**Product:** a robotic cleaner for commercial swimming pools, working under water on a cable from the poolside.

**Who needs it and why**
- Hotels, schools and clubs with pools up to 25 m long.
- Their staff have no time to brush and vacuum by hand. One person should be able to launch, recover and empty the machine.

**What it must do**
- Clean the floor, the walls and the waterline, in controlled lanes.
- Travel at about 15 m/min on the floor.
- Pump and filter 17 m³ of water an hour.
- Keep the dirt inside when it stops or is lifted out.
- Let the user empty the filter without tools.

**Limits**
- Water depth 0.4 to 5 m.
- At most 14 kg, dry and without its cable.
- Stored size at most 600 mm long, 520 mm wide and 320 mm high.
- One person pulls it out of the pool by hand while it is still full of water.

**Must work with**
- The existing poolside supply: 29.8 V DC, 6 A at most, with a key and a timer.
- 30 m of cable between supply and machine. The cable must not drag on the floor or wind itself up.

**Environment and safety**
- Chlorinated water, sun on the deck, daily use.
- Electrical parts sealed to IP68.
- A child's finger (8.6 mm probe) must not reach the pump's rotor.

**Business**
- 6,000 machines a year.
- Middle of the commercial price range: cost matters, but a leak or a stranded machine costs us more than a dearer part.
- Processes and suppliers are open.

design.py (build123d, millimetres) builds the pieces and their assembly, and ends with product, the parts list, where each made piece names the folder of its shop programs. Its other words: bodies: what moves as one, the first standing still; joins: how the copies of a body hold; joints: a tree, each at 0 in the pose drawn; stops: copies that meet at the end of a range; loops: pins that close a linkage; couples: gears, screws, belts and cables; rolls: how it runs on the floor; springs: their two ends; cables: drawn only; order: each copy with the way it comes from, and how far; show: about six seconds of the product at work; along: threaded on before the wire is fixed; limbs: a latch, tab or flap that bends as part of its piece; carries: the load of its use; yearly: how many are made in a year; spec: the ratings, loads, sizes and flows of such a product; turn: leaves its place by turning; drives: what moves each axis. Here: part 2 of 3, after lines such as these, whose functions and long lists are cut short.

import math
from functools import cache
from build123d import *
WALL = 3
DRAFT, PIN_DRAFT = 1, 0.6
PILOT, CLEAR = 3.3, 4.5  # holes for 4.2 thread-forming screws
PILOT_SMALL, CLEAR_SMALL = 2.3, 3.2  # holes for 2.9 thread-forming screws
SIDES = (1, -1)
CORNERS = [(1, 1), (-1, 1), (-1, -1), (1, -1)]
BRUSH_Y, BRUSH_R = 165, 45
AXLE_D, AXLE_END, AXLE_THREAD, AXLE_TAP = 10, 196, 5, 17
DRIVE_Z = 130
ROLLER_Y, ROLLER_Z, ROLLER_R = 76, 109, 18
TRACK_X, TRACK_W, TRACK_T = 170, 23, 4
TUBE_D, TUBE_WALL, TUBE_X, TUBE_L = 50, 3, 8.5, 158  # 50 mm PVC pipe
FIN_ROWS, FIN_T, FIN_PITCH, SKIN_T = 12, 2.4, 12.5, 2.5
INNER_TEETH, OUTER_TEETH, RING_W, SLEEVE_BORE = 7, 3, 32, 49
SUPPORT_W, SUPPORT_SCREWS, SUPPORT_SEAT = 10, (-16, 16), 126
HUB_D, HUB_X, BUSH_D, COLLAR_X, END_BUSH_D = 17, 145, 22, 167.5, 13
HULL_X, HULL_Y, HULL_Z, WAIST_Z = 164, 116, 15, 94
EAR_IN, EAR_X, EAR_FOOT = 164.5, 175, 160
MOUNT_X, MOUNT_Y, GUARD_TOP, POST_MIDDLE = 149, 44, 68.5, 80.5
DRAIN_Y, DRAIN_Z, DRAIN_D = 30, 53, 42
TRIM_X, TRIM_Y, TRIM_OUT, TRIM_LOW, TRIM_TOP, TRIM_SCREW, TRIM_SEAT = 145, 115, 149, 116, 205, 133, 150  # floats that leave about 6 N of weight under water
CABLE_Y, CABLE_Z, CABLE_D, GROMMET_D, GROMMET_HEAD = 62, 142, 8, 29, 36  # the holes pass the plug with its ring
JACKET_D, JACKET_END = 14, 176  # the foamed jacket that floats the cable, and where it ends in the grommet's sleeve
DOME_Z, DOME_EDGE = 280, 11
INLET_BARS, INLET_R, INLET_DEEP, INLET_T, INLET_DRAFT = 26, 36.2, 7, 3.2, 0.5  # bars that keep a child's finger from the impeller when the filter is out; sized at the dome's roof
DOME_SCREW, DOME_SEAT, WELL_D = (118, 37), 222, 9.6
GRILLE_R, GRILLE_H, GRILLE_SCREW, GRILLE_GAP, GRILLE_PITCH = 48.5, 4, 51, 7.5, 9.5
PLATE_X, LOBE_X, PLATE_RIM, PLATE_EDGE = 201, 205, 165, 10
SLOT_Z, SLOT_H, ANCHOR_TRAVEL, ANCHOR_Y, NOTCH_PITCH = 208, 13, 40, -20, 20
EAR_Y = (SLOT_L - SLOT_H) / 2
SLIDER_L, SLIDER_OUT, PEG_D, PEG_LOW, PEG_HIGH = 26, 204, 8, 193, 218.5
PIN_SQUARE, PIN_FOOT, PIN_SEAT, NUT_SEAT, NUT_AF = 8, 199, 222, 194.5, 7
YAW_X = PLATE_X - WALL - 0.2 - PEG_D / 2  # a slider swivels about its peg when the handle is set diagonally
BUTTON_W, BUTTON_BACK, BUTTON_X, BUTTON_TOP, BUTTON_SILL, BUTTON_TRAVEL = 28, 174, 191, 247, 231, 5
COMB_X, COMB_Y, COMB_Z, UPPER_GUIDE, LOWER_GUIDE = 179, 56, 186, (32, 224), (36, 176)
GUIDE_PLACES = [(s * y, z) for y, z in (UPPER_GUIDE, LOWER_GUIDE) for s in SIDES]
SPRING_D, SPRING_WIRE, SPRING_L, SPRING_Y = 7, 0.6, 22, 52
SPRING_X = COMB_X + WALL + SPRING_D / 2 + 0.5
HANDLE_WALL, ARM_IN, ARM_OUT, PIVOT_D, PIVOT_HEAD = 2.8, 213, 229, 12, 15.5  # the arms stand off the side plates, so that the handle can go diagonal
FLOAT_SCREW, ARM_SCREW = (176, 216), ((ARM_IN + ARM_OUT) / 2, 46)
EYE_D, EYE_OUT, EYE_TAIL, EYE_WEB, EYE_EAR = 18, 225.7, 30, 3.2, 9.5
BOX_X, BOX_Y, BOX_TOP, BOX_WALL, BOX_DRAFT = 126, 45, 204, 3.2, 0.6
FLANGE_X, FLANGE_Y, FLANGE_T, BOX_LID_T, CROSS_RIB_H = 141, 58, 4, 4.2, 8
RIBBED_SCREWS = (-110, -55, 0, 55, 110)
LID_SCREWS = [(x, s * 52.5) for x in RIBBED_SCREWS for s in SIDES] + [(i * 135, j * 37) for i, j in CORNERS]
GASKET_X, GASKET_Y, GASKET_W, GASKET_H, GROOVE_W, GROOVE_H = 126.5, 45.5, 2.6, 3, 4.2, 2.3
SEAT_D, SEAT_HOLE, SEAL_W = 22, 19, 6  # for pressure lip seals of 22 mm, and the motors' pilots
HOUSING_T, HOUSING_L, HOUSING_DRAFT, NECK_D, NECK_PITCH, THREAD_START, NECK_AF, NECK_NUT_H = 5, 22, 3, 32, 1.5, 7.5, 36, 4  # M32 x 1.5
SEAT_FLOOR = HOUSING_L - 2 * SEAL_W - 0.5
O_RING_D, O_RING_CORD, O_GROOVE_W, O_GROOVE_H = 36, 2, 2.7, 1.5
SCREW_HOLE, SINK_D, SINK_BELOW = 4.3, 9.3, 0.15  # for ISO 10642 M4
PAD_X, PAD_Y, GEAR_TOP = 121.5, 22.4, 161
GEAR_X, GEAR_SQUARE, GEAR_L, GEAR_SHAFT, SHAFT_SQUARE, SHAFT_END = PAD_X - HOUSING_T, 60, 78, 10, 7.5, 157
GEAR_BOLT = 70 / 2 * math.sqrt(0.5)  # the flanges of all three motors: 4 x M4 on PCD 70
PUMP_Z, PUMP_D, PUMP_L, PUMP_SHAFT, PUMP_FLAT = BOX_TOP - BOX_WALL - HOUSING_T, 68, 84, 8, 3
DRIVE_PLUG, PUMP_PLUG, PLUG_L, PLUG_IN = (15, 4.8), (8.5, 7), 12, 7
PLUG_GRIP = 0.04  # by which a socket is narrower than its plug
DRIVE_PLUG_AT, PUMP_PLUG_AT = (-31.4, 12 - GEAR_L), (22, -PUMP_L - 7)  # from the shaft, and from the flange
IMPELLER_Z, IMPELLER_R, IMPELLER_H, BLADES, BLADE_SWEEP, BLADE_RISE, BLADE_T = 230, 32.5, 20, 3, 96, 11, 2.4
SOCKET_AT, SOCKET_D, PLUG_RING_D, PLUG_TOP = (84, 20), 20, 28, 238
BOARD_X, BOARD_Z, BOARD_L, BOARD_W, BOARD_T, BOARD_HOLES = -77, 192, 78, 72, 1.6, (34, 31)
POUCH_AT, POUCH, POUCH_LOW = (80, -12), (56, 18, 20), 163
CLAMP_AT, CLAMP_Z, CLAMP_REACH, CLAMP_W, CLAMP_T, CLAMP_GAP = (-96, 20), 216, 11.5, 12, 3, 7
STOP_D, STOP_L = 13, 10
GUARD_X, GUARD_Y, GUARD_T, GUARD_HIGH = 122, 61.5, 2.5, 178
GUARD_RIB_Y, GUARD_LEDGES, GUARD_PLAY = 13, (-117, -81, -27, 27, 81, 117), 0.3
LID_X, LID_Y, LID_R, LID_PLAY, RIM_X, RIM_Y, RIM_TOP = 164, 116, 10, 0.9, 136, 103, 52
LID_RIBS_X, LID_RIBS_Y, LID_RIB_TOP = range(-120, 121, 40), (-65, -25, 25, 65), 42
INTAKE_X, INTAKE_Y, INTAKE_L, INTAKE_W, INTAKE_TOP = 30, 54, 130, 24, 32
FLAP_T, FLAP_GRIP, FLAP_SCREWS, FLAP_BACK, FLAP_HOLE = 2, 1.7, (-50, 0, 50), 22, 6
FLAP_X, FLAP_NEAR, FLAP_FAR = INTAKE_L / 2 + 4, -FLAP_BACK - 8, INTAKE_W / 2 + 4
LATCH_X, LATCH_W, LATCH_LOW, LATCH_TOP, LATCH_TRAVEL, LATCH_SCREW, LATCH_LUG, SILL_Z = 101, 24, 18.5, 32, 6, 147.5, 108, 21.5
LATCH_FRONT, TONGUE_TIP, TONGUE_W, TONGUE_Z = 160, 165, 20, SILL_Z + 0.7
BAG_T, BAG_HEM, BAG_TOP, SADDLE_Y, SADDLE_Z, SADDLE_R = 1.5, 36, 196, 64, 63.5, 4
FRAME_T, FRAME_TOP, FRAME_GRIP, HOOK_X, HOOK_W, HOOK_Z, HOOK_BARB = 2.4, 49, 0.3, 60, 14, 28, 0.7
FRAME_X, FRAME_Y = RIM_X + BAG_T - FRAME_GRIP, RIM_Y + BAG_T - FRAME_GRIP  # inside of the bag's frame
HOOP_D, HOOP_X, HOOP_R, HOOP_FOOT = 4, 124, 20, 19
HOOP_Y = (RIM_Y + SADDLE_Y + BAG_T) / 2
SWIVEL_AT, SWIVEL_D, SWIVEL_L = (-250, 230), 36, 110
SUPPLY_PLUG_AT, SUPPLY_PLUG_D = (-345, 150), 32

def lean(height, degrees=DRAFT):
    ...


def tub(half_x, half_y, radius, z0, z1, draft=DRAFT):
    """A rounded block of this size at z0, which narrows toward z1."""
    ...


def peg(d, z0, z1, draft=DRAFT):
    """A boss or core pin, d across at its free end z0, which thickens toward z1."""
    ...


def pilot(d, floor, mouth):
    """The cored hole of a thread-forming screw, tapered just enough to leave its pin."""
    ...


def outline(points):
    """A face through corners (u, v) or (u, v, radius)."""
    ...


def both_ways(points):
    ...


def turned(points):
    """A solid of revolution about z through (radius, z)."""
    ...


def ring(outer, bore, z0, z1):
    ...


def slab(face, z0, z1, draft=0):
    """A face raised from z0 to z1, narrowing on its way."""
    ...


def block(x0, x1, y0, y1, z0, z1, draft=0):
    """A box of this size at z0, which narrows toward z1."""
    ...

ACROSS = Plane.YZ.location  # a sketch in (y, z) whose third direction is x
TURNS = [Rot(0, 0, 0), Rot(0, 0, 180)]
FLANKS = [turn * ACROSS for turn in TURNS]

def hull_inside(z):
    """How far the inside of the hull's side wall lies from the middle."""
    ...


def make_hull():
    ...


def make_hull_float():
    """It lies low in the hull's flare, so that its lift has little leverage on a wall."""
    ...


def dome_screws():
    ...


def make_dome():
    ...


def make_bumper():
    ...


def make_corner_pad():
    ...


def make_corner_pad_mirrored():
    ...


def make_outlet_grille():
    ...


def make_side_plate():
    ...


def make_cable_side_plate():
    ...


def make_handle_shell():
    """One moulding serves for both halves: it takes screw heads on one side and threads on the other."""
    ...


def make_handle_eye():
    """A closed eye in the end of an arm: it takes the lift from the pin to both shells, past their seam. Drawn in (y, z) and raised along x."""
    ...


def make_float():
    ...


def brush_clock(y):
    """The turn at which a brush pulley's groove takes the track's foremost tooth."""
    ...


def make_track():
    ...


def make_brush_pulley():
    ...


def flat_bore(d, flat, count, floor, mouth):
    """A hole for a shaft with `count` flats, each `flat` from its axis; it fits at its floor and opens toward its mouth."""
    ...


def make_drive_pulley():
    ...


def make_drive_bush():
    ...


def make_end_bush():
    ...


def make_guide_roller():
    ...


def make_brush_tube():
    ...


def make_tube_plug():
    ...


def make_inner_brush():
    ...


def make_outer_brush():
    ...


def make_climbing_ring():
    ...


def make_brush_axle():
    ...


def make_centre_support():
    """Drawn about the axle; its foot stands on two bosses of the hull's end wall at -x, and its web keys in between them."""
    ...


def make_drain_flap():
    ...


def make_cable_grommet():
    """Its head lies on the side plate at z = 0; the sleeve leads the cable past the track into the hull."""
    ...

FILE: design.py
def nut_pocket():
    """A hexagon for an ISO 10511 M4 nut, which its taper grips at the floor."""
    corners = [Vector(NUT_AF / math.sqrt(3), 0).rotate(Axis.Z, 60 * k) for k in range(6)]
    return slab(outline([(p.X, p.Y) for p in corners]), NUT_SEAT, COMB_X, -PIN_DRAFT)


@cache
def make_anchor_slider():
    """Drawn about the pivot, in the side plate's directions."""
    low, high, r, back = PEG_LOW - SLOT_Z, PEG_HIGH - SLOT_Z, PEG_D / 2, COMB_X + WALL + 0.3
    upright = Pos(0, 0, YAW_X) * Rot(-90, 0, 0)
    with BuildPart() as slider:
        with BuildSketch(Plane.XY.offset(YAW_X)) as tongue:
            SlotOverall(SLIDER_L, SLOT_H - 0.3)
        extrude(amount=SLIDER_OUT - YAW_X, taper=PIN_DRAFT)
        extrude(tongue.sketch, amount=-r, taper=PIN_DRAFT)
        # The upright peg that keeps it behind the side plate and locks in the comb
        add(upright * turned([(0, low), (r - 0.7, low), (r, low + 0.7), (r, high), (0, high)]))
        # The tail, rounded about the peg, which the button's plate keeps from being pushed in
        add(tub(6.4, SLOT_H / 2 - 0.15, 1.5, YAW_X, back, PIN_DRAFT) & upright * peg(2 * (YAW_X - back), -SLOT_H, SLOT_H, 0))
        # The pin's square socket, the nut's pocket, and coring
        add([tub(PIN_SQUARE / 2 + 0.1, PIN_SQUARE / 2 + 0.1, 1.5, SLIDER_OUT, PIN_FOOT - 0.3, PIN_DRAFT), peg(4.3, NUT_SEAT, PIN_FOOT, 0), nut_pocket()], mode=Mode.SUBTRACT)
        add([Pos(s * 8.6, 0) * tub(2, 3, 1.7, YAW_X - r, SLIDER_OUT - 2.6) for s in SIDES], mode=Mode.SUBTRACT)
        add([block(-1.3, 1.3, v0, v1, YAW_X - r, YAW_X + 1, DRAFT) for v0, v1 in ((low + 2, -SLOT_H / 2), (SLOT_H / 2, high - 1.6))], mode=Mode.SUBTRACT)
    return slider.part


@cache
def make_anchor_button():
    """The cap, and behind the side plate a plate with a comb of notches for the slider's peg."""
    face, half, tip = COMB_X + WALL, BUTTON_W / 2, PLATE_X - WALL - 0.7
    (high_y, high_z), (low_y, low_z), waist, tooth_top = UPPER_GUIDE, LOWER_GUIDE, ANCHOR_TRAVEL + PEG_D, PEG_LOW + 4.2
    with BuildPart() as button:
        # Its legs cover the spring pockets
        legs = [(low_y - 7, COMB_Z), (low_y - 7, low_z - 7, 6.9), (COMB_Y + 2.5, low_z - 7, 2), (COMB_Y + 2.5, PEG_LOW + 3), (waist, PEG_LOW + 5)]
        add(slab(outline(both_ways([*legs, (waist, SLOT_Z + 8), (high_y + 7, high_z + 12), (half, high_z + 12), (half, BUTTON_TOP, 3)])), COMB_X, face))
        cap, high = Pos(0, (BUTTON_TOP + BUTTON_SILL - 4) / 2), (BUTTON_TOP - BUTTON_SILL + 4) / 2
        add([cap * tub(half, high, 3, face, BUTTON_X), cap * tub(half, high, 3, COMB_X, BUTTON_BACK)])
        add(cap * tub(half - 2.6, high - 2.6, 1, BUTTON_BACK, BUTTON_X - 2.6), mode=Mode.SUBTRACT)
        # The comb, whose taller end teeth stop the slider while the button is down, and two pairs of guide slots
        add(block(-COMB_Y, COMB_Y, COMB_Z, COMB_Z + 3.4, face, tip, PIN_DRAFT))
        wide = (NOTCH_PITCH - PEG_D) / 2
        for y in range(NOTCH_PITCH // 2 - ANCHOR_TRAVEL, ANCHOR_TRAVEL, NOTCH_PITCH):
            add(block(y - wide, y + wide, COMB_Z + 1, tooth_top, face, tip, PIN_DRAFT))
            add(block(y - wide + 2.8, y + wide - 2.8, COMB_Z + 3.4, tooth_top - 2.6, tip, face, PIN_DRAFT), mode=Mode.SUBTRACT)
        add([Pos(s * (waist - PEG_D / 4), 0) * block(-PEG_D / 4, PEG_D / 4, COMB_Z + 1, tooth_top + 3.5, face, tip, PIN_DRAFT) for s in SIDES])
        with BuildSketch(Plane.XY.offset(COMB_X)):
            with Locations(*[(y, z + BUTTON_TRAVEL / 2 + 0.2) for y, z in GUIDE_PLACES]):
                SlotCenterToCenter(BUTTON_TRAVEL, 6.4, rotation=90)
        extrude(amount=WALL, mode=Mode.SUBTRACT)
    return button.part


@cache
def make_pivot_pin():
    """Keyed in its slider by a square, and bolted through. The arm's eye turns on its neck, and slides inward as the handle goes diagonal."""
    neck, head, shoulder = PIVOT_D / 2, PIVOT_HEAD / 2, EYE_OUT + 0.2
    with BuildPart() as pin:
        add(turned([(0, SLIDER_OUT), (neck - 0.5, SLIDER_OUT), (neck - 0.2, SLIDER_OUT + 0.4), (neck, shoulder), (head - 0.05, shoulder), (head, ARM_OUT - 1), (head - 0.6, ARM_OUT), (0, ARM_OUT)]))
        add(tub(PIN_SQUARE / 2, PIN_SQUARE / 2, 1.5, SLIDER_OUT, PIN_FOOT, PIN_DRAFT))
        add([peg(8.3, PIN_SEAT, ARM_OUT), peg(4.2, PIN_FOOT, PIN_SEAT, PIN_DRAFT)], mode=Mode.SUBTRACT)
    return pin.part


@cache
def make_seal_housing():
    """The nose of each motor: it holds two seals true to the motor's pilot, passes the box's wall, and leads the motor's heat out into the water at about 0.8 K/W."""
    r, neck, groove = SEAT_D / 2, NECK_D / 2, O_RING_D / 2
    with BuildPart() as housing:
        with BuildSketch():
            RectangleRounded(GEAR_SQUARE, GEAR_SQUARE, 5)
        extrude(amount=HOUSING_T, taper=HOUSING_DRAFT)
        add(turned([(0, HOUSING_T), (neck, HOUSING_T), (neck, HOUSING_L - 1.2), (neck - 1.2, HOUSING_L), (0, HOUSING_L)]))
        add(turned([(0, 0), (SEAT_HOLE / 2 + 0.5, 0), (SEAT_HOLE / 2, 0.5), (SEAT_HOLE / 2, SEAT_FLOOR), (r, SEAT_FLOOR), (r, HOUSING_L - 1), (r + 0.35, HOUSING_L), (0, HOUSING_L)]), mode=Mode.SUBTRACT)
        add(ring(2 * (groove + O_GROOVE_W), 2 * groove, HOUSING_T - O_GROOVE_H, HOUSING_T), mode=Mode.SUBTRACT)
        with Locations(Plane.XY.offset(HOUSING_T)):
            with GridLocations(2 * GEAR_BOLT, 2 * GEAR_BOLT, 2, 2):
                CounterSinkHole(SCREW_HOLE / 2, SINK_D / 2, counter_sink_angle=90)
    return housing.part


def gear_pads():
    """An upright pad on each end wall, as moulded; it is milled square and flat for a seal housing and its O-ring."""
    pad = block(PAD_X - 1.4, BOX_X, -PAD_Y, PAD_Y, BOX_TOP - BOX_WALL, DRIVE_Z - GEAR_SQUARE / 2, BOX_DRAFT)
    return [turn * pad for turn in TURNS]


def gear_room():
    return block(-PAD_X, PAD_X, -GEAR_SQUARE / 2, GEAR_SQUARE / 2, WAIST_Z, GEAR_TOP)


def neck_holes():
    """Where the three seal housings pass the wall."""
    return [side * Pos(0, DRIVE_Z) * peg(NECK_D + 0.15, PAD_X - 2, BOX_X + 1, PIN_DRAFT) for side in FLANKS] + [peg(NECK_D + 0.15, BOX_TOP - BOX_WALL, BOX_TOP, PIN_DRAFT)]


def box_room():
    return tub(BOX_X - BOX_WALL, BOX_Y - BOX_WALL, 7, WAIST_Z, BOX_TOP - BOX_WALL, BOX_DRAFT).cut(*gear_pads())


@cache
def make_motor_box():
    roof, deck = BOX_TOP - BOX_WALL, WAIST_Z + FLANGE_T
    mounts = [(i * MOUNT_X, j * MOUNT_Y) for i, j in CORNERS]
    board = [Pos(BOARD_X + i * BOARD_HOLES[0], j * BOARD_HOLES[1]) for i, j in CORNERS]
    clamp = [Pos(*CLAMP_AT) * Pos(0, s * CLAMP_REACH) for s in SIDES]
    with BuildPart() as box:
        add([tub(BOX_X, BOX_Y, 10, WAIST_Z, BOX_TOP, BOX_DRAFT), tub(FLANGE_X, FLANGE_Y, 10, WAIST_Z, deck)])
        add([Pos(x - math.copysign(4, x), y) * tub(10.5, 6.5, 6, WAIST_Z, deck, 2) for x, y in mounts])
        # Bosses of the lid's screws, with ribs up the long walls
        add([Pos(x, y) * peg(8.4, deck + 12, deck - 1) for x, y in LID_SCREWS])
        rib = lambda x: Solid.make_loft([Wire.make_polygon([(x - t, BOX_Y - 2, z), (x + t, BOX_Y - 2, z), (x + t, y, z), (x - t, y, z)]) for z, y, t in ((deck - 1, 50, 1.6), (roof - 8, BOX_Y + 0.5, 0.7))], True)
        add([turn * rib(x) for turn in TURNS for x in RIBBED_SCREWS])
        # Seats for the housings' nuts, posts for the dome, and the cable clamp's saddle
        add([side * Pos(0, DRIVE_Z) * peg(NECK_AF + 8, BOX_X, BOX_X - 2, 3) for side in FLANKS])
        add([at * peg(8.6, DOME_SEAT, roof + 1) for at in dome_screws()] + [at * peg(8.6, CLAMP_Z, roof + 1) for at in clamp])
        add([Pos(*CLAMP_AT) * block(x - 1.1, x + 1.1, -CLAMP_REACH, CLAMP_REACH, roof + 1, CLAMP_Z, DRAFT) for x in (-2.8, 2.8)])
        # Stubs between the ends of the dome's inlet bars, which keep a finger from spreading them
        stub = block(INLET_R + 1.8, INLET_R + 4.2, -3.6, 3.6, roof + 1, BOX_TOP + 3, 5)
        add([Rot(0, 0, 360 * (k + 0.5) / INLET_BARS) * stub for k in range(INLET_BARS)])
        add([box_room(), gear_room()], mode=Mode.SUBTRACT)
        # Ribs either side of each housing's square flange, which take the motor's torque
        half = GEAR_SQUARE / 2
        add([turn * Pos(0, s * (half + 1.4)) * block(PAD_X - 4, BOX_X - 2.5, -1.6, 1.6, roof + 1, DRIVE_Z + 10, BOX_DRAFT) for turn in TURNS for s in SIDES])
        add([turn * block(-22, 22, half, half + 2.6, roof + 1, roof - 3.5, 3) for turn in TURNS])
        # Bosses for the board, and the desiccant's pocket, which the gearmotor shuts
        add([at * peg(6.4, BOARD_Z, roof + 1) for at in board])
        long, wide = POUCH[:2]
        add(Pos(*POUCH_AT) * tub(long / 2 + 2.2, wide / 2 + 2.2, 4, roof + 1, POUCH_LOW, PIN_DRAFT).cut(tub(long / 2, wide / 2, 2, POUCH_LOW, roof, PIN_DRAFT)))
        holes = neck_holes() + [at * pilot(PILOT, BOX_TOP, DOME_SEAT) for at in dome_screws()] + [at * pilot(PILOT_SMALL, roof, BOARD_Z) for at in board]
        holes += [Pos(x, y) * pilot(PILOT, deck + 9.5, WAIST_Z) for x, y in LID_SCREWS] + [Pos(x, y) * peg(CLEAR, WAIST_Z, deck, 0) for x, y in mounts]
        holes += [at * pilot(PILOT, BOX_TOP - 0.5, CLAMP_Z) for at in clamp] + [Pos(*SOCKET_AT) * peg(SOCKET_D + 0.3, roof - 1, BOX_TOP + 1)]
        add(holes, mode=Mode.SUBTRACT)
    return box.part


def clamp_arch(wall=0):
    half = CABLE_D / 2 + 0.1 + wall
    return ACROSS * slab(outline(both_ways([(half + 0.2, 0), (half, CLAMP_GAP + wall, half - 0.1)])), -CLAMP_W, CLAMP_W)


@cache
def make_cable_clamp():
    """A bridge over the cable, which runs along x; screwed down, it presses the jacket 1 mm into the saddle's ribs, and the cable's stop bears on its side."""
    with BuildPart() as clamp:
        add(tub(CLAMP_W / 2, CLAMP_REACH + 5, 3, 0, CLAMP_T))
        add(clamp_arch(CLAMP_T) & tub(CLAMP_W / 2, CLAMP_REACH + 5, 3, 0, CLAMP_GAP + CLAMP_T))
        add(clamp_arch(), mode=Mode.SUBTRACT)
        with Locations(*[(0, s * CLAMP_REACH) for s in SIDES]):
            Hole(CLEAR / 2)
    return clamp.part


def gasket_ring(width, z0, z1, draft=0):
    return tub(GASKET_X + width / 2, GASKET_Y + width / 2, 10.5 + width / 2, z0, z1, draft).cut(tub(GASKET_X - width / 2, GASKET_Y - width / 2, 10.5 - width / 2, z0, z1, -draft))


@cache
def make_box_lid():
    under = WAIST_Z - BOX_LID_T
    with BuildPart() as lid:
        add(tub(FLANGE_X, FLANGE_Y, 10, WAIST_Z, under))
        add(gasket_ring(GROOVE_W, WAIST_Z, WAIST_Z - GROOVE_H, 2), mode=Mode.SUBTRACT)
        # A lip that centres it in the box, and ribs against the water's pressure
        x, y = BOX_X - BOX_WALL - 0.3, BOX_Y - BOX_WALL - 0.3
        add(tub(x, y, 6.7, WAIST_Z, WAIST_Z + 3, 8).cut(tub(x - 2.4, y - 2.4, 4.3, WAIST_Z, WAIST_Z + 3, -2)))
        add([block(-BOX_X, BOX_X, y - 1.3, y + 1.3, under, under - 9, DRAFT) for y in (-42, 0, 42)])
        add([block(x - 1.3, x + 1.3, -42, 42, under, under - CROSS_RIB_H, DRAFT) for x in range(-120, 121, 40)])
        add([Pos(x, y) * peg(CLEAR, under, WAIST_Z, 0) for x, y in LID_SCREWS], mode=Mode.SUBTRACT)
    return lid.part


@cache
def make_box_gasket():
    with BuildPart() as gasket:
        add(gasket_ring(GASKET_W, 0, GASKET_H))
    return gasket.part


def guard_wall(outside):
    return outline([(GUARD_Y - 2.8, GUARD_TOP), (outside, GUARD_TOP), (outside, GUARD_HIGH), (GUARD_Y - 1.7, GUARD_HIGH)])


@cache
def make_motor_guard():
    low = GUARD_TOP - GUARD_T
    with BuildPart() as guard:
        with BuildSketch(Plane.XY.offset(low)):
            Rectangle(2 * GUARD_X, 2 * GUARD_Y)
            RectangleRounded(2 * MOUNT_X + 14, 2 * MOUNT_Y + 16, 7)
            with GridLocations(18, 13, 15, 8):
                Rectangle(14.5, 9.5, mode=Mode.SUBTRACT)
            with GridLocations(2 * MOUNT_X, 2 * MOUNT_Y, 2, 2):
                Circle(CLEAR / 2, mode=Mode.SUBTRACT)
        extrude(amount=GUARD_T)
        with BuildPart(mode=Mode.PRIVATE) as fence:
            add(ACROSS * slab(guard_wall(GUARD_Y), -GUARD_X, GUARD_X))
            with BuildSketch(Plane.XZ):
                with Locations((0, (GUARD_TOP + GUARD_HIGH) / 2)):
                    with GridLocations(18, 26, 13, 4):
                        Rectangle(14, 21.5)
            extrude(amount=-2 * GUARD_Y, mode=Mode.SUBTRACT)
        add([turn * fence.part for turn in TURNS])
        # Two ribs, and ledges along the walls, which stand it off the box's lid when a full bag presses on it
        seat = WAIST_Z - BOX_LID_T - GUARD_PLAY
        add([turn * block(-GUARD_X, GUARD_X, GUARD_RIB_Y - 1, GUARD_RIB_Y + 1, GUARD_TOP, seat - CROSS_RIB_H, DRAFT) for turn in TURNS])
        add([turn * block(x - 1, x + 1, FLANGE_Y - 6, GUARD_Y - 1, GUARD_TOP, seat, DRAFT) for turn in TURNS for x in GUARD_LEDGES])
    return guard.part


def blade_sections():
    """Angle, height of the middle, tip radius and thickness at each station of a blade: turning anticlockwise from above, its low edge leads."""
    stations = ((5, 0.7), (1.2, 0.95), (0, 1), (0, 1), (0, 0.92), (0, 0.8), (1.5, 0.65))  # what the tip lacks, and the share of the thickness
    return [(-BLADE_SWEEP * k / 6, 3 + BLADE_RISE * k / 6, IMPELLER_R - less, BLADE_T * share) for k, (less, share) in enumerate(stations)]


@cache
def make_impeller():
    """Sized to take 0.21 N m at 2800 rpm and 17 cubic metres an hour, and under 0.25 N m with a full bag, both without the dome's inlet bars."""
    section = lambda a, z, tip, t: Rot(0, 0, a) * Wire.make_polygon([(6.5, 0, z - 0.6 * t), (tip, 0, z - 0.36 * t), (tip, 0, z + 0.36 * t), (6.5, 0, z + 0.6 * t)])
    with BuildPart() as impeller:
        add(peg(14.6, IMPELLER_H, 0, PIN_DRAFT))
        with PolarLocations(0, BLADES):
            add(Solid.make_loft([section(*row) for row in blade_sections()]))
        add([flat_bore(PUMP_SHAFT, PUMP_FLAT, 1, IMPELLER_H - 3, 0), peg(4.3, 10, IMPELLER_H, 0)], mode=Mode.SUBTRACT)
    return impeller.part


@cache
def make_control_board():
    with BuildPart() as board:
        with BuildSketch():
            RectangleRounded(BOARD_L, BOARD_W, 3)
            with GridLocations(2 * BOARD_HOLES[0], 2 * BOARD_HOLES[1], 2, 2):
                Circle(CLEAR_SMALL / 2, mode=Mode.SUBTRACT)
        extrude(amount=BOARD_T)
    return board.part


def latch_pocket():
    """The room of a lid latch, with the lug for its spring and the boss that guides it."""
    pocket = block(LATCH_X, HULL_X + 2, -LATCH_W / 2 - 0.7, LATCH_W / 2 + 0.7, HULL_Z, LATCH_TOP + 0.3, DRAFT)
    return pocket.cut(block(LATCH_X - 2, LATCH_LUG + 0.15, -1.6, 1.6, LATCH_TOP + 1, LATCH_LOW + 3, DRAFT), Pos(LATCH_SCREW, 0) * peg(6, LATCH_LOW - 0.2, LATCH_TOP + 1, 0.6))


def intake_throat():
    return tub(INTAKE_L / 2 + 0.3, INTAKE_W / 2 + 0.3, 2.5, HULL_Z, INTAKE_TOP)


def lid_rib(rim, edge):
    """Its outer edge steers the lid into the hull; its notch seats and backs the bag's frame."""
    top, frame = HULL_Z + WALL, rim + BAG_T - FRAME_GRIP + FRAME_T + 0.15
    reach = edge - (HULL_X - hull_inside(top)) - LID_PLAY
    shape = outline([(rim - 1, top), (reach, top), (reach - 0.1, top + 4), (max(reach - 10, frame + 2.6), LID_RIB_TOP), (frame + 0.7, LID_RIB_TOP), (frame, BAG_HEM), (rim - 1, BAG_HEM)])
    return Solid.extrude(Plane.XZ.offset(2) * shape, (0, 4, 0)) & block(rim - 2, edge, -1.15, 1.15, top, LID_RIB_TOP, PIN_DRAFT)


def hook_places():
    return [turn * Pos(s * HOOK_X, 0) for turn in TURNS for s in SIDES]


@cache
def make_bottom_lid():
    top, half = HULL_Z + WALL, LATCH_W / 2 + 0.5
    intakes = [turn * Pos(INTAKE_X, INTAKE_Y) for turn in TURNS]
    bosses = [at * Pos(x, -FLAP_BACK) for at in intakes for x in FLAP_SCREWS]
    sockets = [Pos(i * HOOP_X, j * HOOP_Y) for i, j in CORNERS]
    with BuildPart() as lid:
        add(tub(LID_X, LID_Y, LID_R, HULL_Z, top))
        # The rim for the bag's hem, with beads for the frame's hooks; guide ribs, and stiffening ribs
        add(tub(RIM_X + 0.3, RIM_Y + 0.3, 1.5, top, RIM_TOP, 0.6).cut(tub(RIM_X - 2.3, RIM_Y - 2.3, 0.4, top, RIM_TOP, -0.6)))
        crest = FRAME_Y - 0.1
        bead = outline([(RIM_Y - 1, HOOK_Z + 0.1), (crest, HOOK_Z + 0.1), (crest, HOOK_Z + 1), (RIM_Y - 1, HOOK_Z + 7)])
        add([at * ACROSS * slab(bead, -HOOK_W / 2, HOOK_W / 2) for at in hook_places()])
        ribs = [Pos(0, y) * lid_rib(RIM_X, HULL_X) for y in LID_RIBS_Y] + [Pos(x, 0) * Rot(0, 0, 90) * lid_rib(RIM_Y, HULL_Y) for x in LID_RIBS_X]
        add([turn * rib for turn in TURNS for rib in ribs])
        add([block(-LATCH_X + 1, LATCH_X - 1, -1, 1, top, top + 9, DRAFT)] + [turn * block(59, 61, -RIM_Y + 1, 20, top, top + 8, DRAFT) for turn in TURNS])
        # Intake throats, shouldered bosses for the flaps, sockets for the hoops, and the latches' pockets
        add([at * tub(INTAKE_L / 2 + 2.8, INTAKE_W / 2 + 2.8, 5, top, INTAKE_TOP) for at in intakes])
        add([at * peg(8, INTAKE_TOP, top).fuse(peg(FLAP_HOLE - 0.2, INTAKE_TOP + FLAP_GRIP, INTAKE_TOP)) for at in bosses] + [at * peg(8.6, HOOP_FOOT + 18, top) for at in sockets])
        front, roof = LATCH_FRONT + 0.4, LATCH_TOP + 3
        lead_in = Solid.extrude(Plane.XZ.offset(LATCH_W) * outline([(front - 3, roof), (front, roof - 2.3), (front, roof)]), (0, 2 * LATCH_W, 0))
        add([turn * block(LATCH_X - 2.8, front, -half - 2.9, half + 2.9, top, roof, DRAFT).cut(lead_in) for turn in TURNS])
        holes = [turn * latch_pocket() for turn in TURNS] + [at * intake_throat() for at in intakes]
        holes += [at * pilot(PILOT_SMALL, top + 1, INTAKE_TOP + FLAP_GRIP) for at in bosses] + [at * peg(HOOP_D + 0.15, HOOP_FOOT, HOOP_FOOT + 18, PIN_DRAFT) for at in sockets]
        add(holes, mode=Mode.SUBTRACT)
        add([turn * Pos(LATCH_SCREW, 0) * pilot(PILOT_SMALL, LATCH_TOP + 0.5, LATCH_LOW - 0.3) for turn in TURNS], mode=Mode.SUBTRACT)
    return lid.part


@cache
def make_intake_flap():
    with BuildPart() as flap:
        with BuildSketch():
            with Locations((0, (FLAP_NEAR + FLAP_FAR) / 2)):
                RectangleRounded(2 * FLAP_X, FLAP_FAR - FLAP_NEAR, 4)
            with Locations(*[(x, -FLAP_BACK) for x in FLAP_SCREWS]):
                Circle(FLAP_HOLE / 2, mode=Mode.SUBTRACT)
        extrude(amount=FLAP_T)
    return flap.part


@cache
def make_lid_latch():
    half, floor, seat_x, front = LATCH_W / 2, LATCH_LOW + 2.5, LATCH_LUG + SPRING_L, LATCH_FRONT
    with BuildPart() as latch:
        add(block(LATCH_X + LATCH_TRAVEL + 1, front, -half, half, LATCH_LOW, LATCH_TOP, DRAFT))
        cores = [block(x0, x1, y0, y1, LATCH_TOP, floor, DRAFT) for x0, x1, y0, y1 in ((LATCH_X, seat_x, -4.2, 4.2), (seat_x + 2.4, front - 2.6, 2.6 - half, half - 2.6),
                                                                                   (LATCH_X + 9, seat_x, 6.2, half - 2.2), (LATCH_X + 9, seat_x, 2.2 - half, -6.2))]
        add(cores, mode=Mode.SUBTRACT)
        # The tongue, with three ribs whose 62 degree ramp lets the lid snap shut and a chamfer that finds the sill, and ridges for the thumb
        tongue = outline([(front - 1.5, LATCH_LOW), (front, LATCH_LOW), (front + 0.2, TONGUE_Z), (TONGUE_TIP - 1, TONGUE_Z), (TONGUE_TIP, TONGUE_Z + 0.6), (TONGUE_TIP, TONGUE_Z + 1.1),
                          (front + 0.4, LATCH_TOP), (front - 1.5, LATCH_TOP)])
        add(Solid.extrude(Plane.XZ.offset(half) * tongue, (0, LATCH_W, 0)) & block(front - 3, TONGUE_TIP + 5, -TONGUE_W / 2, TONGUE_W / 2, LATCH_LOW, LATCH_TOP, DRAFT))
        add([Pos(0, s * 4.4) * block(front, TONGUE_TIP + 1, -3, 3, LATCH_TOP, TONGUE_Z + 2.5, DRAFT) for s in SIDES], mode=Mode.SUBTRACT)
        add([block(x - 1.2, x + 1.2, 2 - half, half - 2, LATCH_LOW, LATCH_LOW - 2, 12) for x in range(LATCH_LUG + 3, seat_x + 4, 5)])
        with BuildSketch(Plane.XY.offset(LATCH_LOW)):
            with Locations((LATCH_SCREW + LATCH_TRAVEL / 2 + 0.2, 0)):
                SlotCenterToCenter(LATCH_TRAVEL, 6.5)
        extrude(amount=2.5, mode=Mode.SUBTRACT)
    return latch.part


@cache
def make_bag_hoop():
    high = BAG_TOP - HOOP_D / 2 - HOOP_FOOT
    with BuildPart() as hoop:
        with BuildLine(Plane.XZ):
            FilletPolyline((-HOOP_X, 0), (-HOOP_X, high), (HOOP_X, high), (HOOP_X, 0), radius=HOOP_R)
        with BuildSketch():
            with Locations((-HOOP_X, 0)):
                Circle(HOOP_D / 2)
        sweep()
    return hoop.part


def bag_face(out):
    """The bag seen from the side, `out` beyond its inside: two lobes and a saddle under the motor guard."""
    lobe = (RIM_Y - SADDLE_Y - BAG_T) / 2
    side = lambda s: [(s * (RIM_Y + out), BAG_HEM), (s * (RIM_Y + out), BAG_TOP - lobe), (s * HOOP_Y, BAG_TOP + out), (s * (SADDLE_Y + BAG_T - out), BAG_TOP - lobe),
                      (s * (SADDLE_Y + BAG_T - out), SADDLE_Z + SADDLE_R), (s * (SADDLE_Y - SADDLE_R), SADDLE_Z - BAG_T + out)]
    rim = [Edge.make_line(side(1)[k], side(-1)[k]) for k in (0, 5)]
    for p in map(side, SIDES):
        rim += [Edge.make_line(*p[:2]), Edge.make_three_point_arc(*p[1:4]), Edge.make_line(*p[3:5]), Edge.make_tangent_arc(p[4], (0, -1, 0), p[5])]
    return Face(Wire(rim))


@cache
def make_bag_band():
    with BuildPart() as band:
        add(slab(bag_face(BAG_T), -RIM_X, RIM_X))
        add(slab(bag_face(0), -RIM_X, RIM_X), mode=Mode.SUBTRACT)
    return band.part


@cache
def make_bag_gusset():
    with BuildPart() as gusset:
        add(slab(bag_face(BAG_T), 0, BAG_T))
    return gusset.part


@cache
def make_bag_frame():
    """Sewn round the bag's hem. It squeezes the felt against the lid's rim, and four hooks snap under the rim's beads."""
    x, y = FRAME_X, FRAME_Y
    barb, foot = y - 0.1 - HOOK_BARB, HOOK_Z - 4
    with BuildPart() as frame:
        add(tub(x + FRAME_T, y + FRAME_T, FRAME_T + 0.5, BAG_HEM, FRAME_TOP, PIN_DRAFT))
        add(tub(x, y, 0.5, BAG_HEM, FRAME_TOP, -PIN_DRAFT), mode=Mode.SUBTRACT)
        hook = outline([(y, BAG_HEM), (y - 0.1, HOOK_Z), (barb, HOOK_Z), (barb, HOOK_Z - 0.8), (y + 0.4, foot), (y + 1.6, foot), (y + 1.8, BAG_HEM)])
        add([at * (ACROSS * slab(hook, -HOOK_W, HOOK_W) & block(-HOOK_W / 2, HOOK_W / 2, y - 3, y + 4, BAG_HEM, foot, DRAFT)) for at in hook_places()])
    return frame.part


@cache
def make_spring():
    with BuildPart() as spring:
        Cylinder(SPRING_D / 2, SPRING_L, align=(Align.CENTER, Align.CENTER, Align.MIN))
        Hole(SPRING_D / 2 - SPRING_WIRE)
    return spring.part


# Bought parts


@cache
def make_screw(d, length, head, high, point):
    """A pan head screw with a cross recess; `point` is the length of its tapered tip."""
    with BuildPart() as screw:
        tip = 0.1 * d if point > 1 else 0.39 * d
        add(turned([(0, -length), (tip, -length), (d / 2, point - length), (d / 2, 0), (head / 2, 0), (head / 2, 0.5 * high), (0.32 * head, high), (0, high)]))
        add([Rot(0, 0, a) * block(-0.27 * head, 0.27 * head, -0.07 * head, 0.07 * head, high, 0.4 * high, 8) for a in (0, 90)], mode=Mode.SUBTRACT)
    return screw.part


def make_tapping_screw(d, length):
    return make_screw(d, length, round(1.9 * d, 1), round(0.83 * d, 1), 0.8 * d)


def make_machine_screw(d, length):
    return make_screw(d, length, *{4: (8, 3.1), 5: (9.5, 3.7)}[d], 0.12 * d)


@cache
def make_sunk_screw(length):
    """ISO 10642 M4, with its hexagon socket; the top of its head lies on z = 0."""
    with BuildPart() as screw:
        add(turned([(0, -length), (1.6, -length), (2, 0.4 - length), (2, -2.48), (4.48, 0), (0, 0)]))
        with BuildSketch():
            RegularPolygon(1.25, 6, major_radius=False)
        extrude(amount=-1.8, mode=Mode.SUBTRACT)
    return screw.part


def hex_nut(flats, d, high):
    with BuildPart() as nut:
        with BuildSketch():
            RegularPolygon(flats / 2, 6, major_radius=False)
            Circle(d / 2, mode=Mode.SUBTRACT)
        extrude(amount=high)
    return nut.part


@cache
def make_pivot_nut():
    """ISO 10511 M4, with its nylon insert."""
    with BuildPart() as nut:
        add([hex_nut(NUT_AF, 4, 3.2), turned([(2, 3.2), (3.3, 3.2), (3.3, 4.5), (2.8, 5), (2, 5)])])
    return nut.part


@cache
def make_o_ring(bore, cord):
    with BuildPart() as o_ring:
        Torus((bore + cord) / 2, cord / 2)
    return o_ring.part


def lead_plug(size, less=0):
    """A keyed plug at the end of a motor's lead, or the smaller pocket that grips it; it enters its socket below z = 0."""
    wide, thick = size[0] - less, size[1] - less
    with BuildPart() as plug:
        add(slab(outline([(-wide / 2, -thick / 2), (wide / 2, -thick / 2), (wide / 2, thick / 2 - 1.5), (wide / 2 - 1.5, thick / 2), (-wide / 2, thick / 2)]), -PLUG_IN, PLUG_L - PLUG_IN))
    return plug.part


# The mouths of the motors' sockets, which lie toward the box's lid
DRIVE_SOCKET = Pos(0, *DRIVE_PLUG_AT)
PUMP_SOCKET = Pos(0, *PUMP_PLUG_AT) * Rot(0, -90, 0) * Rot(0, 0, 90)


@cache
def make_gearmotor():
    """A 60 mm permanent-magnet motor with spur gearhead, Hall encoder and six-way socket; its flange lies on z = 0."""
    with BuildPart() as motor:
        with BuildSketch():
            RectangleRounded(GEAR_SQUARE, GEAR_SQUARE, 5)
        extrude(amount=-10)
        add([peg(GEAR_SQUARE - 2, -28, -10, 0), peg(GEAR_SQUARE - 4, 8 - GEAR_L, -28, 0), peg(GEAR_SQUARE - 12, -GEAR_L, 8 - GEAR_L, 5), peg(SEAT_HOLE - 0.04, 3, 0, 0)])
        add(DRIVE_SOCKET * block(-9, 9, -3.6, 10, 0, -11))
        add(DRIVE_SOCKET * lead_plug(DRIVE_PLUG, PLUG_GRIP), mode=Mode.SUBTRACT)
        with GridLocations(2 * GEAR_BOLT, 2 * GEAR_BOLT, 2, 2):
            Cylinder(2, 18, mode=Mode.SUBTRACT)
        Cylinder(GEAR_SHAFT / 2 + 0.1, 40, mode=Mode.SUBTRACT)
    return motor.part


def motor_shaft(d, start, end, flat, count, long):
    """A polished stainless shaft with an M4 hole in its end. Its `count` flats run out at 20 degrees, so that a seal's lip rides over them."""
    cut = outline([(flat, end), (flat, end - long), (d / 2 + 0.2, end - long - lean(d / 2 + 0.2 - flat, 70)), (d, end - long), (d, end)])
    with BuildPart() as shaft:
        add(turned([(0, start), (d / 2, start), (d / 2, end - 2), (d / 2 - 0.8, end), (2, end), (2, end - 11), (0, end - 11)]))
        with PolarLocations(0, count):
            add(Solid.extrude(Plane.XZ.offset(d) * cut, (0, 2 * d, 0)), mode=Mode.SUBTRACT)
    return shaft.part


@cache
def make_gearmotor_shaft():
    return motor_shaft(GEAR_SHAFT, -20, SHAFT_END - GEAR_X, SHAFT_SQUARE / 2, 4, SHAFT_END - HUB_X + 0.3)

@cache
def make_pump_motor():
    """A 68 mm permanent-magnet motor with a square flange on z = 0, and two brush holders and a two-way socket at its rear."""
    with BuildPart() as motor:
        with BuildSketch():
            RectangleRounded(PUMP_D, PUMP_D, 8)
        extrude(amount=-10)
        add([peg(PUMP_D - 0.4, 12 - PUMP_L, -10, 0), peg(PUMP_D - 4, -PUMP_L, 12 - PUMP_L, 3), peg(26, -PUMP_L - 4, -PUMP_L, 5), peg(SEAT_HOLE - 0.04, 3, 0, 0)])
        add([turn * block(-5, 5, 15, 36, -PUMP_L - 1, 8 - PUMP_L) for turn in TURNS])
        add(PUMP_SOCKET * block(-6, 6, -8, 5, 0, -11))
        add([PUMP_SOCKET * lead_plug(PUMP_PLUG, PLUG_GRIP), peg(PUMP_SHAFT + 0.2, -60, 30, 0)], mode=Mode.SUBTRACT)
        with GridLocations(2 * GEAR_BOLT, 2 * GEAR_BOLT, 2, 2):
            Cylinder(2, 18, mode=Mode.SUBTRACT)
    return motor.part


@cache
def make_pump_shaft():
    return motor_shaft(PUMP_SHAFT, -60, IMPELLER_Z + IMPELLER_H - 3 - PUMP_Z, PUMP_FLAT, 1, IMPELLER_H - 2.7)


@cache
def make_shaft_seal(d):
    """A lip seal with a short, stiff lip for pressure; its open side, with the spring, faces the water at +z."""
    r, h, w = d / 2, (SEAT_D - d) / 2, SEAL_W
    case = [(0.93, 0), (1, 0.1), (1, 0.9), (0.93, 1), (0.76, 1), (0.72, 0.95), (0.72, 0.28)]
    lip = [(0.3, 0.28), (0.25, 0.42), (0.3, 0.56), (0.36, 0.8), (0.3, 0.95), (0.23, 0.95), (-0.04, 0.72), (0.205, 0.28), (0.3, 0)]
    with BuildPart() as seal:
        add(turned([(r + a * h, b * w) for a, b in case] + [(r + a * w, b * w) for a, b in lip]))
    return seal.part


@cache
def make_cable_socket():
    """A three-pole panel socket; its flange lies on z = 0, with a groove for the O-ring."""
    with BuildPart() as socket:
        add(turned([(0, -13), (SOCKET_D / 2, -13), (SOCKET_D / 2, 0), (10.8, 0), (10.8, 1.5), (13.4, 1.5), (13.4, 0), (15, 0), (15, 4), (12, 4), (12, 16), (8, 16), (8, 4), (0, 4)]))
    return socket.part


@cache
def make_cable_plug():
    """The plug moulded on the cable; it stands in the socket, whose flange lies on z = 0."""
    with BuildPart() as plug:
        add(turned([(0, 4), (7.95, 4), (7.95, 16), (10.5, 16), (10.5, 19), (7.5, 19), (6, PLUG_TOP - BOX_TOP), (0, PLUG_TOP - BOX_TOP)]))
    return plug.part


@cache
def make_plug_ring():
    with BuildPart() as nut:
        add(turned([(12, 7), (PLUG_RING_D / 2, 7), (PLUG_RING_D / 2, 21), (PLUG_RING_D / 2 - 1, 22), (8, 22), (8, 19), (12, 19)]))
        with PolarLocations(PLUG_RING_D / 2 + 1.3, 12):
            Cylinder(1.8, 50, mode=Mode.SUBTRACT)
    return nut.part


@cache
def make_desiccant():
    with BuildPart() as pouch:
        Box(*POUCH)
        fillet(pouch.edges(), 4)
    return pouch.part


@cache
def make_swivel_housing():
    r, half = SWIVEL_D / 2, SWIVEL_L / 2
    with BuildPart() as housing:
        add(turned([(0, -half), (7, -half), (9, 14 - half), (r - 2, 18 - half), (r, 30 - half), (r, half - 22), (10.1, half - 22), (10.1, -10), (0, -10)]))
    return housing.part


@cache
def make_swivel_rotor():
    r, half = SWIVEL_D / 2, SWIVEL_L / 2
    with BuildPart() as rotor:
        add(turned([(0, -10), (10, -10), (10, half - 21.7), (r - 2, half - 21.7), (r - 3, half - 10), (8, half - 8), (7, half), (0, half)]))
    return rotor.part


@cache
def make_supply_plug():
    r = SUPPLY_PLUG_D / 2
    with BuildPart() as plug:
        add(turned([(0, 0), (JACKET_D / 2, 0), (8, 24), (11, 28), (12, 50), (r, 50), (r, 70), (r - 3, 70), (r - 3, 60), (0, 60)]))
    return plug.part


# Places. Right comes before left; a side's own y runs forward on the left.
DOWN = Rot(180, 0, 0)
AXLES = [ACROSS * Pos(s * BRUSH_Y, BRUSH_R) for s in SIDES]
HALVES = [side * Pos(s * k * BRUSH_Y, BRUSH_R) * Rot(0, 0, brush_clock(s * k * BRUSH_Y)) for side, k in zip(FLANKS, SIDES) for s in SIDES]
AXLE_ENDS = [side * Pos(s * k * BRUSH_Y, BRUSH_R) for side, k in zip(FLANKS, SIDES) for s in SIDES]
ROLLERS = [side * Pos(s * k * ROLLER_Y, ROLLER_Z, TRACK_X + TRACK_W / 2 + 0.2) for side, k in zip(FLANKS, SIDES) for s in SIDES]
DRIVES = [side * Pos(0, DRIVE_Z) for side in FLANKS]
UPRIGHT = Rot(0, 0, 90)  # turns a pulley's groove to the top
ANCHORS = [side * Pos(k * ANCHOR_Y, SLOT_Z) for side, k in zip(FLANKS, SIDES)]
SHELLS = [Pos(0, ANCHOR_Y, SLOT_Z) * Rot(0, a, 0) for a in (0, 180)]
GUIDES = [side * Pos(y, z, COMB_X - 0.2) * DOWN for side in FLANKS for y, z in GUIDE_PLACES]
MOTORS = [at * Pos(0, 0, GEAR_X) for at in DRIVES] + [Pos(0, 0, PUMP_Z)]
NECK_NUTS = [at * Pos(0, 0, BOX_X) for at in DRIVES] + [Pos(0, 0, BOX_TOP)]
INTAKES = [turn * Pos(INTAKE_X, INTAKE_Y, INTAKE_TOP) for turn in TURNS]
FLAP_FIXINGS = [at * Pos(x, -FLAP_BACK, FLAP_GRIP) for at in INTAKES for x in FLAP_SCREWS]
LATCH_FIXINGS = [turn * Pos(LATCH_SCREW, 0, LATCH_LOW - 0.2) * DOWN for turn in TURNS]
TRIM_FIXINGS = [turn * Pos(0, TRIM_SCREW, TRIM_SEAT) for turn in TURNS]
SKIN_X = TUBE_X + 0.5
RING_X = SKIN_X + INNER_TEETH * FIN_PITCH
WASHER_T = 0.8
SWIVEL = Pos(*SWIVEL_AT, SWIVEL_D / 2) * Rot(90, 0, 0)
SUPPLY_PLUG = Pos(*SUPPLY_PLUG_AT, SUPPLY_PLUG_D / 2) * Rot(-90, 0, 0)

if __name__ == "__main__":
    washer = ring(9, 3.2, 0, WASHER_T)
    assembly = Compound(children=[
        Pos() * make_hull(),  # Hull-1
        Pos() * make_dome(),  # Dome-1
        *[turn * make_hull_float() for turn in TURNS],  # Hull float
        *[at * ring(15, 5.3, 0, 1.2) for at in TRIM_FIXINGS],  # Hull float washer
        *[at * Pos(0, 0, 1.2) * make_tapping_screw(4.2, 13) for at in TRIM_FIXINGS],  # Hull float screw
        *[turn * make_bumper() for turn in TURNS],  # Bumper
        *[turn * Pos(0, 0, DOME_Z) * make_corner_pad() for turn in TURNS],  # Corner pad
        *[turn * Pos(0, 0, DOME_Z) * make_corner_pad_mirrored() for turn in TURNS],  # Mirrored corner pad
        Pos(0, 0, DOME_Z) * make_outlet_grille(),  # Outlet grille-1
        *[Pos(s * GRILLE_SCREW, 0, DOME_Z + GRILLE_H - 1.8) * make_tapping_screw(2.9, 9.5) for s in SIDES],  # Grille screw
        *[at * Pos(0, 0, DOME_SEAT + WALL) * make_tapping_screw(4.2, 16) for at in dome_screws()],  # Dome screw
        *[side * Pos(s * DRAIN_Y, DRAIN_Z, HULL_X) * make_drain_flap() for side in FLANKS for s in SIDES],  # Drain flap
        FLANKS[0] * make_side_plate(),  # Side plate-1
        FLANKS[1] * make_cable_side_plate(),  # Cable side plate-1
        *[side * Pos(s * EAR_Y, SLOT_Z, EAR_X + WALL) * make_tapping_screw(4.2, 13) for side in FLANKS for s in SIDES],  # Side plate screw
        FLANKS[1] * Pos(-CABLE_Y, CABLE_Z, PLATE_X) * make_cable_grommet(),  # Cable grommet-1

        Pos() * make_motor_box(),  # Motor box-1
        Pos() * make_box_lid(),  # Box lid-1
        Pos(0, 0, WAIST_Z - GROOVE_H) * make_box_gasket(),  # Box gasket-1
        *[Pos(x, y, WAIST_Z - BOX_LID_T) * DOWN * make_tapping_screw(4.2, 16) for x, y in LID_SCREWS],  # Box lid screw
        *[Pos(i * MOUNT_X, j * MOUNT_Y, WAIST_Z + FLANGE_T) * make_tapping_screw(4.2, 16) for i, j in CORNERS],  # Box mount screw
        Pos() * make_motor_guard(),  # Motor guard-1
        *[Pos(i * MOUNT_X, j * MOUNT_Y, GUARD_TOP - GUARD_T) * DOWN * make_tapping_screw(4.2, 13) for i, j in CORNERS],  # Guard screw
        *[at * make_gearmotor() for at in MOTORS[:2]],  # Gearmotor
        *[at * UPRIGHT * make_gearmotor_shaft() for at in MOTORS[:2]],  # Gearmotor shaft
        *[at * DRIVE_SOCKET * lead_plug(DRIVE_PLUG) for at in MOTORS[:2]],  # Drive plug
        *[at * Pos(0, 0, SEAT_FLOOR + k * SEAL_W) * make_shaft_seal(GEAR_SHAFT) for at in MOTORS[:2] for k in range(2)],  # Drive seal
        MOTORS[2] * make_pump_motor(),  # Pump motor-1
        MOTORS[2] * make_pump_shaft(),  # Pump motor shaft-1
        MOTORS[2] * PUMP_SOCKET * lead_plug(PUMP_PLUG),  # Pump plug-1
        *[MOTORS[2] * Pos(0, 0, SEAT_FLOOR + k * SEAL_W) * make_shaft_seal(PUMP_SHAFT) for k in range(2)],  # Pump seal
        *[at * make_seal_housing() for at in MOTORS],  # Seal housing
        *[at * Pos(i * GEAR_BOLT, j * GEAR_BOLT, HOUSING_T - SINK_BELOW) * make_sunk_screw(12) for at in MOTORS for i, j in CORNERS],  # Motor screw
        *[at * Pos(0, 0, HOUSING_T - O_GROOVE_H / 2) * make_o_ring(O_RING_D, O_RING_CORD) for at in MOTORS],  # Housing O-ring
        *[at * hex_nut(NECK_AF, NECK_D, NECK_NUT_H) for at in NECK_NUTS],  # Housing nut
        Pos(0, 0, IMPELLER_Z) * make_impeller(),  # Impeller-1
        Pos(0, 0, IMPELLER_Z + IMPELLER_H) * make_machine_screw(4, 12),  # Impeller screw-1
        Pos(BOARD_X, 0, BOARD_Z) * DOWN * make_control_board(),  # Control board-1
        *[Pos(BOARD_X + i * BOARD_HOLES[0], j * BOARD_HOLES[1], BOARD_Z - BOARD_T) * DOWN * make_tapping_screw(2.9, 9.5) for i, j in CORNERS],  # Board screw
        Pos(*POUCH_AT, BOX_TOP - BOX_WALL - POUCH[2] / 2) * make_desiccant(),  # Desiccant-1
        Pos(*SOCKET_AT, BOX_TOP) * make_cable_socket(),  # Cable socket-1
        Pos(*SOCKET_AT, BOX_TOP + 0.75) * make_o_ring(22, 2),  # Socket O-ring-1
        Pos(*SOCKET_AT, BOX_TOP - BOX_WALL - 5) * hex_nut(24, SOCKET_D, 5),  # Socket nut-1
        Pos(*SOCKET_AT, BOX_TOP) * make_cable_plug(),  # Cable plug-1
        Pos(*SOCKET_AT, BOX_TOP) * make_plug_ring(),  # Plug ring-1
        Pos(*CLAMP_AT, CLAMP_Z + CLAMP_GAP / 2) * ACROSS * ring(STOP_D, CABLE_D, CLAMP_W / 2, CLAMP_W / 2 + STOP_L),  # Cable stop-1
        Pos(*CLAMP_AT, CLAMP_Z) * make_cable_clamp(),  # Cable clamp-1
        *[Pos(*CLAMP_AT, CLAMP_Z + CLAMP_T) * Pos(0, s * CLAMP_REACH) * make_tapping_screw(4.2, 13) for s in SIDES],  # Clamp screw

        *[at * Pos(0, 0, COLLAR_X) * make_drive_bush() for at in DRIVES],  # Drive bush
        *[at * Pos(0, 0, TRACK_X) * UPRIGHT * make_drive_pulley() for at in DRIVES],  # Drive pulley
        *[at * Pos(0, 0, SHAFT_END + 3) * make_machine_screw(4, 12) for at in DRIVES],  # Pulley screw
        *[at * make_guide_roller() for at in ROLLERS],  # Guide roller
        *[side * Pos(0, 0, TRACK_X) * make_track() for side in FLANKS],  # Track
        *[at * make_brush_axle() for at in AXLES],  # Brush axle
        *[turn * ACROSS * Pos(BRUSH_Y, BRUSH_R) * make_centre_support() for turn in TURNS],  # Centre support
        *[turn * Pos(0, SUPPORT_SEAT + WALL, BRUSH_R + z) * Rot(-90, 0, 0) * make_tapping_screw(4.2, 13) for turn in TURNS for z in SUPPORT_SCREWS],  # Support screw
        *[at * Pos(0, 0, TUBE_X) * make_brush_tube() for at in HALVES],  # Brush tube
        *[at * Pos(0, 0, TUBE_X) * make_tube_plug() for at in HALVES],  # Tube plug
        *[at * Pos(0, 0, TRACK_X) * make_brush_pulley() for at in HALVES],  # Brush pulley
        *[at * Pos(0, 0, SKIN_X) * make_inner_brush() for at in AXLE_ENDS],  # Inner brush
        *[at * Pos(0, 0, RING_X) * make_climbing_ring() for at in HALVES],  # Climbing ring
        *[at * Pos(0, 0, RING_X + RING_W) * make_outer_brush() for at in AXLE_ENDS],  # Outer brush
        *[at * Pos(0, 0, AXLE_END - 3) * Rot(0, 180, 0) * make_end_bush() for at in AXLE_ENDS],  # End bush
        *[at * Pos(0, 0, AXLE_END + WALL) * make_machine_screw(AXLE_THREAD, 16) for at in AXLE_ENDS],  # Axle screw

        *[at * make_anchor_slider() for at in ANCHORS],  # Anchor slider
        *[side * make_anchor_button() for side in FLANKS],  # Anchor button
        *[side * Pos(s * SPRING_Y, COMB_Z - SPRING_L, SPRING_X) * Rot(-90, 0, 0) * make_spring() for side in FLANKS for s in SIDES],  # Button spring
        *[at * washer for at in GUIDES],  # Button washer
        *[at * Pos(0, 0, WASHER_T) * make_tapping_screw(2.9, 9.5) for at in GUIDES],  # Button screw
        *[at * make_pivot_pin() for at in ANCHORS],  # Pivot pin
        *[at * Pos(0, 0, PIN_SEAT) * make_machine_screw(4, 35) for at in ANCHORS],  # Pivot screw
        *[at * Pos(0, 0, NUT_SEAT) * DOWN * make_pivot_nut() for at in ANCHORS],  # Pivot nut
        *[at * ACROSS * make_handle_eye() for at in SHELLS],  # Handle eye
        *[at * make_handle_shell() for at in SHELLS],  # Handle shell
        *[at * make_float() for at in SHELLS],  # Float
        *[at * Pos(-FLOAT_SCREW[0], FLOAT_SCREW[1], WALL) * make_tapping_screw(4.2, 16) for at in SHELLS],  # Float screw
        *[at * Pos(-ARM_SCREW[0], ARM_SCREW[1], WALL) * make_tapping_screw(2.9, 13) for at in SHELLS],  # Arm screw

        Pos() * make_bottom_lid(),  # Bottom lid-1
        *[at * make_intake_flap() for at in INTAKES],  # Intake flap
        *[at * washer for at in FLAP_FIXINGS],  # Flap washer
        *[at * Pos(0, 0, WASHER_T) * make_tapping_screw(2.9, 9.5) for at in FLAP_FIXINGS],  # Flap screw
        *[turn * make_lid_latch() for turn in TURNS],  # Lid latch
        *[turn * Pos(LATCH_LUG, 0, LATCH_LOW + 3 + SPRING_D / 2) * Rot(0, 90, 0) * make_spring() for turn in TURNS],  # Latch spring
        *[at * washer for at in LATCH_FIXINGS],  # Latch washer
        *[at * Pos(0, 0, WASHER_T) * make_tapping_screw(2.9, 9.5) for at in LATCH_FIXINGS],  # Latch screw
        *[Pos(0, s * HOOP_Y, HOOP_FOOT) * make_bag_hoop() for s in SIDES],  # Bag hoop
        ACROSS * make_bag_band(),  # Bag band-1
        *[side * Pos(0, 0, RIM_X) * make_bag_gusset() for side in FLANKS],  # Bag gusset
        Pos() * make_bag_frame(),  # Bag frame-1

        SWIVEL * make_swivel_housing(),  # Swivel housing-1
        SWIVEL * make_swivel_rotor(),  # Swivel rotor-1
        SUPPLY_PLUG * make_supply_plug(),  # Supply plug-1
    ])


def named(piece, *numbers):
    return [f"{piece}-{k}" for k in numbers]


def every(piece, count, first=1):
    return named(piece, *range(first, first + count))


def made(folder, material, finish, **more):
    return {"folder": folder, "material": material, "finish": finish, **more}


def stainless(size):
    return {"bought": size, "material": "stainless steel 316", "finish": "stainless steel"}


def tapped(d, pitch, start, end, male=False):
    return {"male": male, "d": d, "pitch": pitch, "from": start, "to": end}


def put(copies, way=None, travel=30):
    step = {"put": [copies] if isinstance(copies, str) else copies}
    return step | ({"from": way, "travel": travel} if way else {})


def hinge(name, on, at, axis, **more):
    return {"name": name, "type": "hinge", "on": on, "moves": name, "at": at, "axis": axis, **more}


def slide(name, on, at, axis, reach, **more):
    return {"name": name, "type": "slide", "on": on, "moves": name, "at": at, "axis": axis, "range": reach, **more}


YELLOW, BLACK, GREY, WHITE, BLUE = "#f7b01c plastic", "black plastic", "#c9cdd2 plastic", "white plastic", "#2a6fd0 rubber"
X, Y, UP, BELOW = [1, 0, 0], [0, 1, 0], [0, 0, 1], [0, 0, -1]
HANDS = [("right", 1, 1), ("left", -1, 2)]  # name, side, copy
WHEELS = [(f"{hand} {end}", s, t, 2 * k - 1 + (t < 0), k) for hand, s, k in HANDS for end, t in (("rear", 1), ("front", -1))]
PLATES = {1: "Side plate-1", 2: "Cable side plate-1"}
GEARMOTOR = "DC gear motor 60 mm, 27 V 30 W, spur gearbox 50:1, 61 rpm, 3.5 N m, Hall encoder"
PUMP_MOTOR = "DC motor 68 mm, 27 V 95 W, 2800 rpm, 0.25 N m, two ball bearings"
FLANGE_THREADS = [tapped(4, 0.7, [i * GEAR_BOLT, j * GEAR_BOLT, 0], [i * GEAR_BOLT, j * GEAR_BOLT, -9]) for i, j in CORNERS]
SOCKET = "sealed panel socket M20 with nut, 3 poles, 10 A, IP68"
SWIVEL_UNIT = "in-line cable swivel, 3 slip contacts, 10 A, IP68"
HANDLE_RANGE = [0, 205]  # from the bumper to the tracks with the anchors as drawn; both ends shift with the anchors
HANDLE_SKEW = math.degrees(math.atan(ANCHOR_TRAVEL / YAW_X))
HANDLE_SHIFT = 2 * (math.hypot(ANCHOR_TRAVEL, YAW_X) - YAW_X)
DRIVE_RPM, PUMP_RPM = 61, 2800  # 61 rpm at the pitch radius gives 15 m/min


def brush_half(k, s):
    out = [s, 0, 0]
    sleeves = [put(f"{piece}-{k}", out, TUBE_L) for piece in ("Inner brush", "Climbing ring", "Outer brush")]
    return {"group": f"brush {k}", "steps": [put(f"Brush tube-{k}"), put(f"Tube plug-{k}", [-s, 0, 0]), *sleeves, put(f"Brush pulley-{k}", out)]}


def brush_line(k, t):
    steps = [put(f"Brush axle-{k}"), put(f"Centre support-{k}", X, AXLE_END + 20)]
    steps += [put(f"@brush {n}", [s, 0, 0], AXLE_END + 20) for n, s in ((k, 1), (k + 2, -1))]
    return [brush_half(k, 1), brush_half(k + 2, -1), {"group": f"brush line {k}", "steps": steps}, put(f"@brush line {k}", [0, t, 0], 120), put(every("Support screw", 2, 2 * k - 1), [0, t, 0], 95)]


def side_plate_steps(s, k):
    out, inward, pair = [s, 0, 0], [-s, 0, 0], 2 * k - 1
    steps = [put(PLATES[k]), put(f"Anchor slider-{k}", inward, 45), put(f"Pivot nut-{k}", inward, 40), put(every("Button spring", 2, pair), inward), put(f"Anchor button-{k}", inward, 40),
             put(every("Button washer", 4, 4 * k - 3), inward), put(every("Button screw", 4, 4 * k - 3), inward), put(every("End bush", 2, pair), inward)]
    return [{"group": f"side {k}", "steps": steps}, put(f"@side {k}", out, 60), put(every("Side plate screw", 2, pair), out, 50), put(every("Axle screw", 2, pair), out)]


def motor_steps(k, motor, seals, out, path):
    """On the bench a motor gets its housing, and then its seals over the shaft; it goes into the box as one, and one nut holds it."""
    steps = [put(motor), put(f"Seal housing-{k}", out, 60), put(every("Motor screw", 4, 4 * k - 3), out), *[put(seal, out, 50) for seal in seals], put(f"Housing O-ring-{k}", out, 60)]
    return [{"group": f"motor {k}", "steps": steps}, {"put": [f"@motor {k}"], "path": path}, put(f"Housing nut-{k}", out, 50)]


def gearmotor_steps(s, k):
    path = [[-s * (SHAFT_END - PAD_X + 3), 0, 0], [0, 0, -80]]
    return motor_steps(k, [f"Gearmotor-{k}", f"Gearmotor shaft-{k}"], every("Drive seal", 2, 2 * k - 1), [s, 0, 0], path)


def track_steps(s, k):
    out = [s, 0, 0]
    return [put(f"Drive bush-{k}", out), put(f"Drive pulley-{k}", out, 60), put(f"Pulley screw-{k}", out, 50), put(every("Guide roller", 2, 2 * k - 1), out), put(f"Track-{k}", out, 40)]


def lead(d, finish, *points, body="frame"):
    return {"d": d, "finish": finish, "through": [[body, at, way] for at, way in points]}


PLUG_Z = BOARD_Z - BOARD_T - 16.5  # where the leads leave their plugs on the board
BOARD_SOCKETS = {"supply": (18, 27), "pump": (31, 0), "right": (18, -27), "left": (-14, -27)}  # from the board's middle
socket_at = lambda name, aside=0: [BOARD_X + BOARD_SOCKETS[name][0], BOARD_SOCKETS[name][1] + aside, PLUG_Z]
drive_plug_at = lambda s: [s * (GEAR_X + DRIVE_PLUG_AT[1] + PLUG_L - PLUG_IN), 0, DRIVE_Z + DRIVE_PLUG_AT[0]]
